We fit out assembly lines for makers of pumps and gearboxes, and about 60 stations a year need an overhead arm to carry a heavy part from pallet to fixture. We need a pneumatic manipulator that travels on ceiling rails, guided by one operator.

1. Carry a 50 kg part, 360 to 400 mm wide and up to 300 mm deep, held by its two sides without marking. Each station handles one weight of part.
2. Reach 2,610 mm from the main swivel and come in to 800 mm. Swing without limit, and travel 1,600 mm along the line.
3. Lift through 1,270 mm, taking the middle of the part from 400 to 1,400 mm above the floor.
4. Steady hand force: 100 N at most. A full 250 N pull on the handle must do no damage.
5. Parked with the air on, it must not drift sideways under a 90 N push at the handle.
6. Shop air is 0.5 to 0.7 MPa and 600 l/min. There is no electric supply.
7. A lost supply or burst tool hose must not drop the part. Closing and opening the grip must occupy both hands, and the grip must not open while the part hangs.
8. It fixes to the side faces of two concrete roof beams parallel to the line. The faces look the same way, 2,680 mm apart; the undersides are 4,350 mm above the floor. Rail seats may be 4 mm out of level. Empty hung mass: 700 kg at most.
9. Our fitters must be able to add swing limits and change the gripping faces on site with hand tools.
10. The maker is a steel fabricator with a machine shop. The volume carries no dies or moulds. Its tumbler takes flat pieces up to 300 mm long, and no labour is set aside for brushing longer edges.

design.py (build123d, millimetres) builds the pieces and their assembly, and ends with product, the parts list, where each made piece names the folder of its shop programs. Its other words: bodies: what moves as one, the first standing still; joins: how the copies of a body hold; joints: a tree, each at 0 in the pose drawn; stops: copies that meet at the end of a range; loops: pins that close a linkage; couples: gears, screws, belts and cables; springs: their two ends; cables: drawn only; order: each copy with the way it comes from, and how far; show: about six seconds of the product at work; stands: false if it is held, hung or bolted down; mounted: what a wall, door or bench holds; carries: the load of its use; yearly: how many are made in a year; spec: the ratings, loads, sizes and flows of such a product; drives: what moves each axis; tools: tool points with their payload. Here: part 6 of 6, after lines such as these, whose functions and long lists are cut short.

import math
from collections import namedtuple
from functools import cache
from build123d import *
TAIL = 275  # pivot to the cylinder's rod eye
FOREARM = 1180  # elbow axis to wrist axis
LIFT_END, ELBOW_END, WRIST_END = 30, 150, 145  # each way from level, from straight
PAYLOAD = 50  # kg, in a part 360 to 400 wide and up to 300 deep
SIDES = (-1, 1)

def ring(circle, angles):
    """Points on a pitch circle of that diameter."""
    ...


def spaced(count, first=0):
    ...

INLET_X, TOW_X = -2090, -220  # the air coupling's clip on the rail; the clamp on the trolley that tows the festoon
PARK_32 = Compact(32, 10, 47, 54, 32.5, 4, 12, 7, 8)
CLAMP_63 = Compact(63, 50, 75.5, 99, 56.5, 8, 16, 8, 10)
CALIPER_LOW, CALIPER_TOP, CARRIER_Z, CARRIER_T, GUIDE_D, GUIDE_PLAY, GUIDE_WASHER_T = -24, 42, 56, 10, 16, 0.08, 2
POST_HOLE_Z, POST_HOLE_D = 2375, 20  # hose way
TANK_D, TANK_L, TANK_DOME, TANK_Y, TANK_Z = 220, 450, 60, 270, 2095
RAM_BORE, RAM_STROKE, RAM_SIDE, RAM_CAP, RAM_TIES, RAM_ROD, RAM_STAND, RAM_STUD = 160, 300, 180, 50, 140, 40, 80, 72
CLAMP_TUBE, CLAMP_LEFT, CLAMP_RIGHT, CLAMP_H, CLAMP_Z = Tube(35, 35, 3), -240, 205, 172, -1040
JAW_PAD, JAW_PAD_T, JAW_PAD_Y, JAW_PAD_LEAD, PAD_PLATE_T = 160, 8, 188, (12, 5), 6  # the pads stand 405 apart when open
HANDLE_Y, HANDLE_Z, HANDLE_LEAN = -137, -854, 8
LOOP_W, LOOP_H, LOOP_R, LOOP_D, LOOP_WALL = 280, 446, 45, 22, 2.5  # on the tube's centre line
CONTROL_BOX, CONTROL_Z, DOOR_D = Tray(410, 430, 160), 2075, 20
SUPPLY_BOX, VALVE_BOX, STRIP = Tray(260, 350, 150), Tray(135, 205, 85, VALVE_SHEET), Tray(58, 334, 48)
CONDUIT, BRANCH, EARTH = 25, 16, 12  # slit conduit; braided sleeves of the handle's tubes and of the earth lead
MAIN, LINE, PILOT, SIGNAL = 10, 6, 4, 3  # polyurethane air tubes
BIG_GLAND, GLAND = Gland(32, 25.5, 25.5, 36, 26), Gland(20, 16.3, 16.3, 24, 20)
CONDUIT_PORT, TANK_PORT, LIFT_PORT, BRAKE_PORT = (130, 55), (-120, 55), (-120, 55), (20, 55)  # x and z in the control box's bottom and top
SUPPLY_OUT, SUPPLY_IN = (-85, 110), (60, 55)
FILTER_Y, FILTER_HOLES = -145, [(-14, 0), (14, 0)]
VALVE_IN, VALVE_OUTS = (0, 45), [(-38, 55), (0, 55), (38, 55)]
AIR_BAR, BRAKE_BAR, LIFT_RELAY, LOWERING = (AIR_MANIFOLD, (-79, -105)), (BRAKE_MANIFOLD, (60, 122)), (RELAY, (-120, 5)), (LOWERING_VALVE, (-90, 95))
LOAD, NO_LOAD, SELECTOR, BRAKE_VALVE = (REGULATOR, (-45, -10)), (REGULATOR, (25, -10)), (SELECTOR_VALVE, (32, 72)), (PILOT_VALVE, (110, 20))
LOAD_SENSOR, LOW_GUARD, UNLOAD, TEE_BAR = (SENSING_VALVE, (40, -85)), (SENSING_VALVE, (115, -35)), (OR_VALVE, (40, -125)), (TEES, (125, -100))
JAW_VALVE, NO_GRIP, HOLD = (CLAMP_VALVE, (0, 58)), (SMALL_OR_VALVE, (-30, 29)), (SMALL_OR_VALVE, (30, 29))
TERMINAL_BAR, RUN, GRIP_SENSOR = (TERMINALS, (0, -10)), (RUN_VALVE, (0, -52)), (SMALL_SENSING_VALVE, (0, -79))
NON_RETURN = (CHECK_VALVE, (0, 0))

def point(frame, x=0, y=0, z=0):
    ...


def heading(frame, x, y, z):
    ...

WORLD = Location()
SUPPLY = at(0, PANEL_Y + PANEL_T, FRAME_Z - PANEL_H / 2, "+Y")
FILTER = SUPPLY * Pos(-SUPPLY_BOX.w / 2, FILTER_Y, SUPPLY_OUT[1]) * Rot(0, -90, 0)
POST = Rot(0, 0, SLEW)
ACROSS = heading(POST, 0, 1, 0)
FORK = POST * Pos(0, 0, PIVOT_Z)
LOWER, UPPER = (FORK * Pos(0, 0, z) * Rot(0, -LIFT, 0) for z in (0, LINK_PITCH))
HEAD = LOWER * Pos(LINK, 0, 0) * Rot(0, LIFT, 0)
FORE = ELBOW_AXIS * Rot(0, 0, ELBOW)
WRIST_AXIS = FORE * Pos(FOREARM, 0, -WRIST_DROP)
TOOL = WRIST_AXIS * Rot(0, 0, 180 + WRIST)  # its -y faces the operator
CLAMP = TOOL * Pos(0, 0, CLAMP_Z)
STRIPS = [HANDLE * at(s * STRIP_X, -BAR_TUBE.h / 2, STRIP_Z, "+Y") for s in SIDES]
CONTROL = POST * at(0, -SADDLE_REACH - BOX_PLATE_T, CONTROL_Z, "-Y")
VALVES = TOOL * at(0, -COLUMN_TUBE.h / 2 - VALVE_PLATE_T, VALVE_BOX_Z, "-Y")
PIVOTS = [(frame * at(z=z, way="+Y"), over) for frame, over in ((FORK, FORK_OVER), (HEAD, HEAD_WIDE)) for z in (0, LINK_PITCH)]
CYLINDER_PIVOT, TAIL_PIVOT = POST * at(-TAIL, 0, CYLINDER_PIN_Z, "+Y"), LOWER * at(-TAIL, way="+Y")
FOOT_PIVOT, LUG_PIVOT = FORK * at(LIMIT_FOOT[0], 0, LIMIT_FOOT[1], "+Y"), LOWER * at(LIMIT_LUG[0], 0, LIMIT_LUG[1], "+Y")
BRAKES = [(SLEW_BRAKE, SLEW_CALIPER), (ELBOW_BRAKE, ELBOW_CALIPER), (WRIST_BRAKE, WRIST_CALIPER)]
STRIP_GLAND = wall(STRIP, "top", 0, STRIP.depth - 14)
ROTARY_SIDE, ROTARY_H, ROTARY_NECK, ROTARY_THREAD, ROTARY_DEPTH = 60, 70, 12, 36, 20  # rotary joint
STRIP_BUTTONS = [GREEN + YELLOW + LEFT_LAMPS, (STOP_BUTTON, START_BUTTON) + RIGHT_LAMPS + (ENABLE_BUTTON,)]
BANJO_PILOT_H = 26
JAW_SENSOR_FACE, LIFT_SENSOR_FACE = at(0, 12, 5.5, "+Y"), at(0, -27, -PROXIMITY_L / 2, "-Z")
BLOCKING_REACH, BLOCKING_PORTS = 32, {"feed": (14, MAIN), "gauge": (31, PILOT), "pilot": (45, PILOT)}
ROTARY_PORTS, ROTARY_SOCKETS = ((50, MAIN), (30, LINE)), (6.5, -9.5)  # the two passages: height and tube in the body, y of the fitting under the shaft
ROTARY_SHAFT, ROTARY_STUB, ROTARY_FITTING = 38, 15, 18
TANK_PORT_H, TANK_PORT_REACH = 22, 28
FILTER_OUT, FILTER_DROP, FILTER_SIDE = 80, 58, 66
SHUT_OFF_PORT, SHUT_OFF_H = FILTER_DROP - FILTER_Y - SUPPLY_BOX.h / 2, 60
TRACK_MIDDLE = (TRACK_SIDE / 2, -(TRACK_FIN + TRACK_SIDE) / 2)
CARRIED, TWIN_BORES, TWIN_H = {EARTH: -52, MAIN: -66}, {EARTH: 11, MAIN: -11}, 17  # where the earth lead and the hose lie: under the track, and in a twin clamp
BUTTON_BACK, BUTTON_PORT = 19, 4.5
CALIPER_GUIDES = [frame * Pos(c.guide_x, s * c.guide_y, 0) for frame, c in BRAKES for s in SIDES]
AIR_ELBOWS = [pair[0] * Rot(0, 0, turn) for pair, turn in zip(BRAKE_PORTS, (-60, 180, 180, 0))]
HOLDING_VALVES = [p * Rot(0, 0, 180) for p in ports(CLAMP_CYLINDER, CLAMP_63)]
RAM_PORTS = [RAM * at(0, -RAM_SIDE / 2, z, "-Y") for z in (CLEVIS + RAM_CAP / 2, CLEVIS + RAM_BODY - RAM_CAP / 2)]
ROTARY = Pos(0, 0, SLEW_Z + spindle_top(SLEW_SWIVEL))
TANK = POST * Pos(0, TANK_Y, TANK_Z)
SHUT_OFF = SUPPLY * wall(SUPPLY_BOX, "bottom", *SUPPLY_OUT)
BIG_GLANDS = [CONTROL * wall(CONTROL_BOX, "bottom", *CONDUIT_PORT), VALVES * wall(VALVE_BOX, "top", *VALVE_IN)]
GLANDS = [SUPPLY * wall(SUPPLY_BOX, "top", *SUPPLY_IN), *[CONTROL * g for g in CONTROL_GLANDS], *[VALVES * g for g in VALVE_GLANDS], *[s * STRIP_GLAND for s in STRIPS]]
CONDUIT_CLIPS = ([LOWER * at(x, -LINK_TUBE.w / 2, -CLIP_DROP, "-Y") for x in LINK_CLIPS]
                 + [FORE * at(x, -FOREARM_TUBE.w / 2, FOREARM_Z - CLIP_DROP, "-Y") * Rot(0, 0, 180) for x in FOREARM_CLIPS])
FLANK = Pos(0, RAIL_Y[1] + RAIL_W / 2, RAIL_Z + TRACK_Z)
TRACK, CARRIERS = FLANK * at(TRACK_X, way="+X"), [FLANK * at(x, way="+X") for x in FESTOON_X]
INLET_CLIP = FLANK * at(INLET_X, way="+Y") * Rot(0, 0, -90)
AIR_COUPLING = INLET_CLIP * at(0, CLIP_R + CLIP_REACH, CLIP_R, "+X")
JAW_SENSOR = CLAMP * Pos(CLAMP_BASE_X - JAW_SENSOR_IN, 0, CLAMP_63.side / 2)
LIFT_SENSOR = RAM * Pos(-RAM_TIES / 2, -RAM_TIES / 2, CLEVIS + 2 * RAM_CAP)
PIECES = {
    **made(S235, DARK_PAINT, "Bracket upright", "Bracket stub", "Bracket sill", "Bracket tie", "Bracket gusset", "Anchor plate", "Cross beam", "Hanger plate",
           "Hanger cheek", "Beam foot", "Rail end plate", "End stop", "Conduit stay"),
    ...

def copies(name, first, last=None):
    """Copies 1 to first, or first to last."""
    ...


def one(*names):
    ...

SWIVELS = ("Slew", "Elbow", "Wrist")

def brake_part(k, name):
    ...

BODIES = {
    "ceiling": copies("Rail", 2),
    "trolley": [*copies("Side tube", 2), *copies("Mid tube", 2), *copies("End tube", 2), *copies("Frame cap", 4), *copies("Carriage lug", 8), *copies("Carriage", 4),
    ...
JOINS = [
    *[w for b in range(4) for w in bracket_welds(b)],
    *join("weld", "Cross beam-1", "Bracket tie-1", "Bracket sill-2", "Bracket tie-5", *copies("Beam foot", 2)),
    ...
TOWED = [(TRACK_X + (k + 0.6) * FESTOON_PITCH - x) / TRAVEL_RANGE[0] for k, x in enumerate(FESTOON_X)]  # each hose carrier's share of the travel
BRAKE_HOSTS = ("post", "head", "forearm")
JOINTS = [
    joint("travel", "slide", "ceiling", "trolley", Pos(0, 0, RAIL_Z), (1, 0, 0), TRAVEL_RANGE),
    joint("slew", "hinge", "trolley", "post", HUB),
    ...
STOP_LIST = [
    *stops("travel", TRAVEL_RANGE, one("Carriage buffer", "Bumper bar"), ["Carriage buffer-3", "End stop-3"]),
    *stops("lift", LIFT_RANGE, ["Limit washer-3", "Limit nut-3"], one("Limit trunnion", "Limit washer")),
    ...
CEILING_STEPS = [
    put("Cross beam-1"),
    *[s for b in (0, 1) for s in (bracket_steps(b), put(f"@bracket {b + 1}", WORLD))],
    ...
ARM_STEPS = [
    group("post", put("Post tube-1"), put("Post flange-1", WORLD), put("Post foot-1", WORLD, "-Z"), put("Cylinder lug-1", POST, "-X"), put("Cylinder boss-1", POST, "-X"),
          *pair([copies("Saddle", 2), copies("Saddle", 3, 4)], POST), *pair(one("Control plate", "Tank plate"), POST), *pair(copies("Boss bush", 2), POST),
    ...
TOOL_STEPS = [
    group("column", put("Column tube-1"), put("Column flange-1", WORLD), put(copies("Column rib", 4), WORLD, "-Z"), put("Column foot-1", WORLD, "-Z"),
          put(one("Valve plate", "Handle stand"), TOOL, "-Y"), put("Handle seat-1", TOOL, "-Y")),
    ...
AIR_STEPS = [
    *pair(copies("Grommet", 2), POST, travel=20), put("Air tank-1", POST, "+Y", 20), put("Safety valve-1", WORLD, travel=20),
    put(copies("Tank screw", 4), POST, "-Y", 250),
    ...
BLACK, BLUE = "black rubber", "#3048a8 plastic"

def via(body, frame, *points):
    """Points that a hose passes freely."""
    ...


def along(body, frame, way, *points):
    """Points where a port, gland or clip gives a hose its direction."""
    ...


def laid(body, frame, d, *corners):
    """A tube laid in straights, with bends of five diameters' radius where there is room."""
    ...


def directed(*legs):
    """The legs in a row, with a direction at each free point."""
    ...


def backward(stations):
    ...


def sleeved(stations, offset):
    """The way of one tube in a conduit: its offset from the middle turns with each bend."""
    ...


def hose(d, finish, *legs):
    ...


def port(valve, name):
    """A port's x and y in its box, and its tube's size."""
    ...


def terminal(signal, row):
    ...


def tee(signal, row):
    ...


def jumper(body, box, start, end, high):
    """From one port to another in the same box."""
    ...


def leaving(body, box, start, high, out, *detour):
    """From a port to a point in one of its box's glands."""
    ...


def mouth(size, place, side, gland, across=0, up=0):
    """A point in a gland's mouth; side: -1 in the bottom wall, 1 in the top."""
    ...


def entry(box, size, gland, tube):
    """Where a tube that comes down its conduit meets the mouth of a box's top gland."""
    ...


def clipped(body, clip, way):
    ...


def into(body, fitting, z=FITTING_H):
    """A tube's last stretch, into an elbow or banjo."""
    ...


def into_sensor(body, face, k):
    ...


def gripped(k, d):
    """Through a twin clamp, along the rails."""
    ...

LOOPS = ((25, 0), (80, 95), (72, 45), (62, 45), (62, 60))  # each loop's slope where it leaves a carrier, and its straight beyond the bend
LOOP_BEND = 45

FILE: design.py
def festoon(d):
    """Loops from carrier to carrier, and on through the trolley's clamp; each is longer than its span at either end of the travel."""
    stations, r = [], LOOP_BEND + CARRIED[d] - CARRIED[MAIN]
    for k, carrier in enumerate(CARRIERS):
        for side, (slope, straight) in zip(SIDES, LOOPS[k:]):
            c, s = math.cos(math.radians(slope)), math.sin(math.radians(slope))
            half = [(16, 0, 1, 0), (16 + r * s, r * (1 - c), c, s), (16 + r * s + straight * c, r * (1 - c) + straight * s, c, s)][:3 if straight else 2]
            stations += [(f"carrier {k + 1}", point(carrier, TRACK_MIDDLE[0], CARRIED[d] - drop, side * out), Vector(run, 0, -side * fall)) for out, drop, run, fall in half[::side]]
    return stations + via("trolley", WORLD, (-390, 455, 2625 + TWIN_BORES[d])) + gripped(0, d)


FILTER_AXIS = FILTER * Pos(0, -FILTER_DROP, FILTER_OUT)
ROTARY_FOOT = ROTARY.position.Z - ROTARY_STUB - 3
SUPPLY_HOSES = [
    hose(MAIN, BLUE, along("ceiling", AIR_COUPLING, "+Z", (0, 0, 18), (0, 0, 34)), along("ceiling", FLANK, "+X", (INLET_X + 45, 14, -100)), festoon(MAIN),
         via("trolley", WORLD, (-155, 446, 2694), (-100, 468, 2712)), backward(leaving("trolley", SUPPLY, port(NON_RETURN, "1"), 62, mouth(SUPPLY_BOX, SUPPLY_IN, 1, GLAND)))),
    hose(EARTH, BLACK, along("ceiling", INLET_CLIP, "+X", (6, 0, 9), (36, 0, 9)), along("ceiling", FLANK, "+X", (INLET_X + 50, 13, -86)), festoon(EARTH),
         via("trolley", WORLD, (-130, 470, 2678), (-60, 515, 2668)), gripped(1, EARTH), via("trolley", WORLD, (212, 530, 2638), (308, 535, 2535), (268, 515, 2415), (205, 486, 2345)),
         along("trolley", FILTER, "-Z", (*FILTER_HOLES[0], 8))),
    hose(MAIN, BLUE, leaving("trolley", SUPPLY, port(NON_RETURN, "2"), SUPPLY_OUT[1], (SUPPLY_OUT[0], -SUPPLY_BOX.h / 2, SUPPLY_OUT[1]))),
    hose(MAIN, BLUE, along("trolley", SHUT_OFF, "-X", (-26, 0, SHUT_OFF_PORT)), along("trolley", FILTER_AXIS, "+Z", (0, 0, -40))),
    hose(MAIN, BLUE, along("trolley", FILTER_AXIS, "+Z", (0, 0, 40), (0, 0, 60)), via("trolley", FILTER_AXIS, (0, 25, 120)),
         via("trolley", WORLD, (345, 545, 2390), (312, 556, 2535), (215, 550, 2636)), backward(gripped(1, MAIN)), via("trolley", WORLD, (25, 515, 2690), (0, 425, 2750)),
         along("trolley", ROTARY, "-Y", *[(0, y, ROTARY_NECK + ROTARY_PORTS[0][0]) for y in (80, 24)])),
    hose(MAIN, BLUE, laid("post", POST, MAIN, *[(0, ROTARY_SOCKETS[0], z) for z in (ROTARY_FOOT, POST_HOLE_Z)], (0, 130, POST_HOLE_Z),
                          *[(0, y, TANK_Z + TANK_L / 2 + TANK_PORT_H) for y in (205, TANK_Y - 15)])),
    hose(MAIN, BLUE, leaving("post", CONTROL, port(AIR_BAR, 0), 76, mouth(CONTROL_BOX, TANK_PORT, -1, GLAND)), via("post", POST, (-126, -115, 1790), (-138, 0, 1815), (-135, 190, 1840)),
         along("post", TANK, "+X", *[(x, 0, -TANK_L / 2 - TANK_PORT_H) for x in (-50, -15)])),
]

LINK_RUN = [*along("post", BIG_GLANDS[0], "+Z", (0, 0, 32)),
            *via("post", POST, (90, -165, 1725), (-14, -140, 1649), (-130, -130, 1524), (-109, -130, 1374), (-13, -130, 1274), (115, -110, 1255)),
            *via("lower link", LOWER, (195, -75, -140), (265, -56, -35)), *[s for clip in CONDUIT_CLIPS[:3] for s in clipped("lower link", clip, "+X")]]
ELBOW_RUN = [*via("lower link", LOWER, (1105, -48, -16)),
             *via("head", HEAD, (-88, -30, -125), (-30, 20, -302), (60, 10, -409), (197, -61, -478), (287, -131, -456), (300, -184, -381)),
             *via("forearm", FORE, (198, 119, -254), (202, -6, -141)), *[s for clip in CONDUIT_CLIPS[3:] for s in clipped("forearm", clip, "-X")]]
WRIST_RUN = [*via("forearm", FORE, (1093, -58, -145), (1200, -62, -228), (1300, -62, -302), (1400, -60, -415)),
             *via("column", WRIST_AXIS, (214, -50, -92), (146, -18, -148), (58, 41, -186)), *along("column", BIG_GLANDS[1], "-Z", (0, 0, 30))]
ARM_RUN = directed(LINK_RUN, ELBOW_RUN, WRIST_RUN)
CORES = dict(zip(("supply", "elbow", "wrist", "run", "free", "take", "release", "down", "empty"), ring(7.1, spaced(3)) + ring(15.8, spaced(6, 30))))  # each tube's place in the conduit
LIFT_CORES = dict(zip(("feed", "sensor in", "sensor out", "pilot", "gauge"), [(0, -3), *ring(12, (30, 70, 110, 150))]))


def core_mouth(name):
    return mouth(CONTROL_BOX, CONDUIT_PORT, -1, BIG_GLAND, *CORES[name])


def arm_core(name):
    across, up = CORES[name]
    return sleeved(ARM_RUN, point(CONTROL, across, 0, up) - CONTROL.position)


def down_the_arm(name, start, end, high):
    """A tube from its stretch in the control box, through the conduit, to a port in the valve box."""
    tube = arm_core(name)
    return hose(end[2], BLACK, start, tube, backward(leaving("column", VALVES, end, high, entry(VALVES, VALVE_BOX, BIG_GLAND, tube))))


def lift_mouth(name):
    return mouth(CONTROL_BOX, LIFT_PORT, 1, GLAND, *LIFT_CORES[name])


def to_blocking_valve(name):
    z = BLOCKING_PORTS[name][0]
    return via("post", POST, (-195, -130 - 0.6 * z, 2405)) + along("barrel", RAM_PORTS[0], "+Y", (0, -BLOCKING_REACH, z), (0, -20, z))


def over_the_valves(start, name, high):
    return leaving("post", CONTROL, start, high, lift_mouth(name), (-60, 120))


LIFT_TUBES = [
    jumper("post", CONTROL, port(AIR_BAR, 1), port(LIFT_RELAY, "1"), 82),
    *[tube for k, regulator, inlet in ((2, LOAD, "1"), (3, NO_LOAD, "3"))
      for tube in (jumper("post", CONTROL, port(AIR_BAR, k), port(regulator, "1"), 62), jumper("post", CONTROL, port(regulator, "2"), port(SELECTOR, inlet), 62))],
    jumper("post", CONTROL, port(SELECTOR, "2"), port(LIFT_RELAY, "12"), 90),
    jumper("post", CONTROL, port(LIFT_RELAY, "2"), port(LOWERING, "1"), 70),
    hose(MAIN, BLUE, leaving("post", CONTROL, port(LOWERING, "2"), 76, lift_mouth("feed")), to_blocking_valve("feed")),
    hose(PILOT, BLACK, over_the_valves(tee("run", 1), "pilot", 122), to_blocking_valve("pilot")),
    hose(PILOT, BLACK, over_the_valves(port(LOAD_SENSOR, "12"), "gauge", 128), to_blocking_valve("gauge")),
    *[hose(PILOT, BLACK, over_the_valves(start, name, 110 + 6 * k), via("post", POST, (-155 - 8 * k, -135, 2360), (-197 - 10 * k, -101, 2305)),
           into_sensor("barrel", LIFT_SENSOR * LIFT_SENSOR_FACE, k))
      for k, (start, name) in enumerate(((tee("run", 2), "sensor in"), (port(LOW_GUARD, "12"), "sensor out")))],
    *[jumper("post", CONTROL, *tube) for tube in (
        (port(LOW_GUARD, "2"), tee("lower", 0), 46), (tee("lower", 1), port(LOAD_SENSOR, "1"), 52), (tee("lower", 2), port(LOWERING, "10"), 106),
        (port(LOAD_SENSOR, "2"), tee("down", 2), 46), (tee("down", 1), port(UNLOAD, "Y"), 46), (port(UNLOAD, "A"), port(SELECTOR, "10"), 68))],
]

UNDER_FRAME = directed(along("trolley", WORLD, "-Z", (-218, 110, 2700)), via("trolley", WORLD, (-237, 67, 2618), (-304, -73, 2608), (-332, -139, 2591), (-360, -241, 2610)),
                       along("trolley", WORLD, "+Z", (-368, -278, 2685)))
BRAKE_TUBES = [
    jumper("post", CONTROL, port(AIR_BAR, 4), port(BRAKE_VALVE, "1"), 112),
    jumper("post", CONTROL, port(BRAKE_VALVE, "4"), port(BRAKE_BAR, 5), 50),
    jumper("post", CONTROL, port(BRAKE_VALVE, "2"), port(BRAKE_BAR, 2), 62),
    hose(LINE, BLACK, leaving("post", CONTROL, port(BRAKE_BAR, 1), 62, mouth(CONTROL_BOX, BRAKE_PORT, 1, GLAND, 3.5)),
         via("post", POST, (65, -150, 2355), (140, -85, 2315), (190, -15, 2236), (224, 60, 2246), (232, 58, 2320)), into("slew caliper", AIR_ELBOWS[0])),
    hose(LINE, BLACK, leaving("post", CONTROL, port(BRAKE_BAR, 0), 62, mouth(CONTROL_BOX, BRAKE_PORT, 1, GLAND, -3.5)),
         laid("post", POST, LINE, (0, -105, POST_HOLE_Z), *[(0, ROTARY_SOCKETS[1], z) for z in (POST_HOLE_Z, ROTARY_FOOT)])),
    hose(LINE, BLACK, along("trolley", ROTARY, "-X", *[(x, 0, ROTARY_NECK + ROTARY_PORTS[1][0]) for x in (-24, -100)]),
         via("trolley", WORLD, (-190, 75, 2742)), UNDER_FRAME, via("trolley", WORLD, (-335, -284, 2738), (-255, -315, 2735)), into("trolley", AIR_ELBOWS[3])),
    hose(CONDUIT, BLACK, UNDER_FRAME),
    hose(LINE, BLACK, leaving("post", CONTROL, port(BRAKE_BAR, 3), 90, core_mouth("elbow")), arm_core("elbow")[:len(LINK_RUN)],
         via("lower link", LOWER, (1052, -52, 75), (1125, -45, 98), (1180, 20, 75)), via("head", HEAD, (0, 100, 70), (230, 115, 45)), into("elbow caliper", AIR_ELBOWS[1])),
    hose(LINE, BLACK, leaving("post", CONTROL, port(BRAKE_BAR, 4), 90, core_mouth("wrist")), arm_core("wrist")[:-len(WRIST_RUN)],
         via("forearm", WRIST_AXIS, (-165, -62, 305), (-205, -85, 185), (-228, -108, 122), (-238, -92, 82), (-208, -66, 66), (-160, -58, 84)), into("wrist caliper", AIR_ELBOWS[2])),
]

ARM_CONDUIT = [
    hose(CONDUIT, BLACK, along("post", BIG_GLANDS[0], "+Z", (0, 0, 12)), ARM_RUN, along("column", BIG_GLANDS[1], "-Z", (0, 0, 12))),
    down_the_arm("supply", leaving("post", CONTROL, port(AIR_BAR, 5), 62, core_mouth("supply")), terminal("supply", 0), 76),
    down_the_arm("take", leaving("post", CONTROL, port(SELECTOR, "12"), 76, core_mouth("take"), (62, 40)), terminal("take", 0), 62),
    *[down_the_arm(name, leaving("post", CONTROL, start, 58, core_mouth(name)), terminal(name, 0), 64 + 3 * k)
      for k, (name, start) in enumerate((("free", port(BRAKE_VALVE, "14")), ("run", tee("run", 0)), ("release", port(LOW_GUARD, "1")),
                                         ("down", tee("down", 0)), ("empty", port(UNLOAD, "X"))))],
]

# For each button, from the top: its feed and its signal; for each indicator, what it shows.
HANDLE_PORTS = [
    [(terminal("enable", 1), port(JAW_VALVE, "14")),  # close
     (terminal("enable", 2), terminal("release", 1)),  # set down and open
     (terminal("gripped", 1), terminal("take", 1)),  # take the load
     (terminal("run", 3), terminal("free", 1)),  # brakes off and on
     (terminal("gripped", 2),), (terminal("free", 2),)],
    [(port(HOLD, "A"), port(RUN, "12")),  # stop
     (terminal("supply", 2), port(HOLD, "X")),  # start
     (terminal("supply", 3),), (terminal("run", 4),), (terminal("down", 2),),
     (terminal("run", 2), terminal("enable", 0))],  # the second hand
]
BRANCHES = [directed(along("column", GLANDS[4 + 2 * k], "+Z", (0, 0, 24)), via("column", TOOL, (34 * s, -75, -600), (60 * s, -81, -654)), along("column", GLANDS[7 + k], "-Z", (0, 0, 24)))
            for k, s in enumerate(SIDES)]
BRANCH_CORES = ring(10, spaced(8)) + ring(3.2, spaced(2))


def lower_mouth(k, across=0, up=0):
    return mouth(VALVE_BOX, VALVE_OUTS[k], -1, GLAND, across, up)


def handle_tubes(k):
    """From the valve box, through one sleeve, down the back of a strip to its buttons."""
    ways = [(start, n, y, side) for n, (y, starts) in enumerate(zip(STRIP_BUTTONS[k], HANDLE_PORTS[k])) for start, side in zip(starts, SIDES[::(-1) ** n])]
    tubes = []
    for m, ((start, n, y, side), (across, up)) in enumerate(zip(ways, BRANCH_CORES)):
        tube = sleeved(BRANCHES[k], point(VALVES, across, 0, up) - VALVES.position)
        x, top, z = entry(STRIPS[k], STRIP, GLAND, tube)
        lane = [(side * (BUTTON_PORT + (SIGNAL + 0.2) * n), turn, STRIP_GLAND.position.Z) for turn in (STRIP.h / 2 - 45, y + 25)[:n]]
        tubes.append(hose(SIGNAL, BLUE, leaving("column", VALVES, start, 50 + 3 * m, lower_mouth(2 * k, across, up)), tube,
                          laid("column", STRIPS[k], SIGNAL, (x, top, z), (x, STRIP.h / 2 - 12, z), *lane, *[(side * BUTTON_PORT, y, h) for h in (STRIP_GLAND.position.Z, BUTTON_BACK - 2)])))
    return tubes


def to_clamp(start, high, across, up):
    """From the valve box, down the column and round to the clamp's back."""
    return (leaving("column", VALVES, start, high, lower_mouth(1, across, up))
            + via("column", TOOL * Pos(1.3 * across, -1.3 * up, 0), (22, -62, -630), (42, -10, -740), (34, 42, -830), (10, 60, -900)))


TOOL_TUBES = [
    *[jumper("column", VALVES, *tube) for tube in (
        (terminal("supply", 1), port(RUN, "1"), 52), (port(RUN, "2"), terminal("run", 1), 58), (terminal("run", 5), port(HOLD, "Y"), 42),
        (terminal("run", 6), port(JAW_VALVE, "1"), 52), (port(JAW_VALVE, "4"), terminal("closed", 0), 52), (port(JAW_VALVE, "2"), terminal("opened", 0), 64),
        (terminal("down", 1), port(JAW_VALVE, "12"), 44), (terminal("opened", 3), port(NO_GRIP, "Y"), 40), (terminal("empty", 2), port(NO_GRIP, "X"), 44),
        (port(NO_GRIP, "A"), port(GRIP_SENSOR, "12"), 47), (terminal("closed", 3), port(GRIP_SENSOR, "1"), 40), (port(GRIP_SENSOR, "2"), terminal("gripped", 0), 44))],
    hose(LINE, BLUE, to_clamp(terminal("closed", 1), 64, -3.1, 0), into("column", HOLDING_VALVES[1])),
    hose(LINE, BLUE, to_clamp(terminal("opened", 1), 60, 3.1, 0), into("column", HOLDING_VALVES[0])),
    hose(SIGNAL, BLACK, to_clamp(terminal("closed", 2), 48, 2.6, -5.6), into("column", HOLDING_VALVES[0], BANJO_PILOT_H)),
    hose(SIGNAL, BLACK, to_clamp(terminal("opened", 2), 44, -2.6, -5.6), into("column", HOLDING_VALVES[1], BANJO_PILOT_H)),
    *[hose(SIGNAL, BLACK, to_clamp(start, 68 + 4 * k, -2.6 * SIDES[k], 5.6), via("column", JAW_SENSOR, (7 - 10 * k, 50, 32)), into_sensor("column", JAW_SENSOR * JAW_SENSOR_FACE, k))
      for k, start in enumerate((terminal("supply", 4), terminal("empty", 1)))],
    *[hose(BRANCH, BLACK, along("column", GLANDS[4 + 2 * k], "+Z", (0, 0, 10)), BRANCHES[k], along("column", GLANDS[7 + k], "-Z", (0, 0, 10))) for k in (0, 1)],
    *handle_tubes(0), *handle_tubes(1),
]

LOAD_POINT = list(point(CLAMP, 0, JAW_PAD_Y, 0))
WORKING, HIGHEST = 0.5, 0.7  # shop air, MPa
RETURN_SPRING = 0.03  # what a brake cylinder's spring takes of it, MPa
LOW_TAIL = point(FORK * Rot(0, LIFT_END, 0), -TAIL)
LEAST_LEVER = (LOW_TAIL - FORK.position).cross((LOW_TAIL - CYLINDER_PIVOT.position).normalized()).length / 1000  # m, with the arm down
HAND = 250  # N, a hand's full force


def push(bore, rod=0, pressure=WORKING):
    return round(pressure * math.pi / 4 * (bore ** 2 - rod ** 2))


def air_drive(name, by, bore, speed, rod=0, lever=1, lost=0):
    rated, peak = (round(push(bore, rod, pressure - lost) * lever) for pressure in (WORKING, HIGHEST))
    return {"joint": name, "by": by, "rated": rated, "peak": peak, "speed": speed}


product = {
    "name": "Ceiling-rail pneumatic manipulator",
    "yearly": 60,
    "pieces": PIECES,
    "bodies": BODIES,
    "joins": JOINS,
    "joints": JOINTS,
    "stops": STOP_LIST,
    "loops": [{"between": between, "at": list(place.position), "axis": list(ACROSS)}
              for between, place in ((["upper link", "head"], PIVOTS[3][0]), (["piston", "lower link"], TAIL_PIVOT), (["trunnion", "lower link"], LUG_PIVOT))],
    "couples": [{"follows": f"roller {k}", "drive": "travel", "between": [f"Counter roller-{k}", f"Rail-{k}"], "friction": True} for k in (1, 2)]
    + [{"follows": f"carrier {k}", "drive": "travel", "ratio": ratio, "cable": True} for k, ratio in enumerate(TOWED, 1)],
    "springs": [{"copy": f"Caliper spring-{k + 1}", "from": [BRAKE_HOSTS[k // 2], list(point(guide, z=CARRIER_Z))],
                 "to": [f"{SWIVELS[k // 2].lower()} caliper", list(point(guide, z=CALIPER_TOP))]} for k, guide in enumerate(CALIPER_GUIDES)],
    "drives": [air_drive("lift", one("Lift cylinder", "Lift rod"), RAM_BORE, 18, lever=LEAST_LEVER),
               air_drive("clamp", one("Clamp cylinder", "Clamp rod"), CLAMP_63.bore, 80, CLAMP_63.rod),
               air_drive("parking brake", one("Parking cylinder", "Parking rod"), PARK_32.bore, 50, lost=RETURN_SPRING),
               *[air_drive(f"{name.lower()} brake", [brake_part(k, "brake cylinder"), brake_part(k, "brake rod")], BRAKES[k][1].cylinder.bore, 20, lost=RETURN_SPRING)
                 for k, name in enumerate(SWIVELS)]],
    "tools": [{"on": "Fixed jaw-1", "at": LOAD_POINT, "payload_kg": PAYLOAD}],
    # The only supply is shop air, 0.5 to 0.7 MPa and 600 l/min, at the coupling on the far rail; there are no electrics and no board.
    # The sleeved lead beside the hose drains static from the trolley, which runs on plastic wheels. Each name in quotes is one terminal.
    #   supply: coupling, festoon, non-return valve, lock-out valve, filter regulator, rotary joint, tank, air manifold, "supply". Locking out vents
    #     the tank and all valves; lift, clamp and brakes keep their air behind their own valves, which are let off by hand before service
    #   run valve: the start button, or "run" itself, pilots it through the stop button. A stop, or a supply under 0.4 MPa, vents "run" until the
    #     next start: the blocking valve shuts, the brakes close, and the clamp valve and every other button lose their air
    #   lift cylinder: relay, lowering valve and blocking valve, 10 mm. The bistable selector pilots the relay: "take" sets 0.35 MPa, and only
    #     "down" or "empty" brings back 0.24 MPa
    #   slew, elbow, wrist and parking brakes: pilot valve and manifold, 6 mm; each keeps its air until the lower yellow button gives "free"
    #   clamp cylinder: clamp valve, 6 mm, fed from "run". A holding valve in each port opens only while the other line has pressure, so the grip
    #     outlasts a lost supply or a burst tube. With the red mushroom held ("enable"), the upper green button gives "closed".
    #     The valve's inlet throttle is locked at 90 l/min of free flow from 0.5 MPa, so that "run" holds while the cylinder fills
    #   jaw sensor: gives "empty" when the jaw has run to its end. Grip valve: passes "closed" to "gripped" once the jaw has stalled on a part,
    #     with neither "empty" nor back pressure in "opened". The upper yellow button passes "gripped" to "take"
    #   setting down: "enable" and the lower green button give "release", and this gives "lower" unless the lift sensor finds the arm at its
    #     low stop. "lower" cuts off the relay and bleeds the cylinder through a throttle: a hanging part sinks slowly and keeps the pressure up.
    #     Only when it rests does the pressure fall under 0.20 MPa; the sensing valve then passes "lower" to "down", which opens the clamp
    "cables": SUPPLY_HOSES + LIFT_TUBES + BRAKE_TUBES + ARM_CONDUIT + TOOL_TUBES,
    "order": CEILING_STEPS + ARM_STEPS + TOOL_STEPS + AIR_STEPS,
    "show": [{"move": {"clamp": 50}, "seconds": 0.7},
             {"move": {"lift": 22, "elbow": 30}, "seconds": 1.4},
             {"move": {"travel": -1100, "slew": -50, "elbow": 80, "wrist": 90}, "seconds": 1.8},
             {"move": {"lift": 2}, "seconds": 1.2},
             {"move": {"clamp": 0}, "seconds": 0.7},
             {"move": {"travel": 0, "slew": 0, "lift": 0, "elbow": 0, "wrist": 0}, "seconds": 1.8}],
    "carries": [{"on": copies("Jaw pad", 2), "newtons": round(PAYLOAD * 9.81)}],
    "stands": False,
    "mounted": copies("Anchor plate", 8),
    "spec": {"grams": 580000,
             "loads": [{"on": "Handle bow-1", "newtons": HAND, "way": list(heading(TOOL, 0, 1, 0))},
                       {"on": "Fixed jaw-1", "newtons": push(CLAMP_63.bore, CLAMP_63.rod, HIGHEST), "way": list(heading(TOOL, 1, 0, 0)),
                        "at": list(point(CLAMP, CLAMP_RIGHT, JAW_PAD_Y))},
                       {"joint": "elbow", "newton_metres": round(HAND * (FOREARM - HANDLE_Y) / 1000)},
                       {"joint": "wrist", "newton_metres": round(HAND * math.hypot(HANDLE_Y, LOOP_W / 2) / 1000)}],
             "flows": [{"of": "air", "bar": 7, "bore": 8, "in": list(point(TANK, 0, 4 - TANK_PORT_REACH, TANK_L / 2 + TANK_PORT_H)),
                        "out": list(point(TANK, 4 - TANK_PORT_REACH, 0, -TANK_L / 2 - TANK_PORT_H))}]},
}
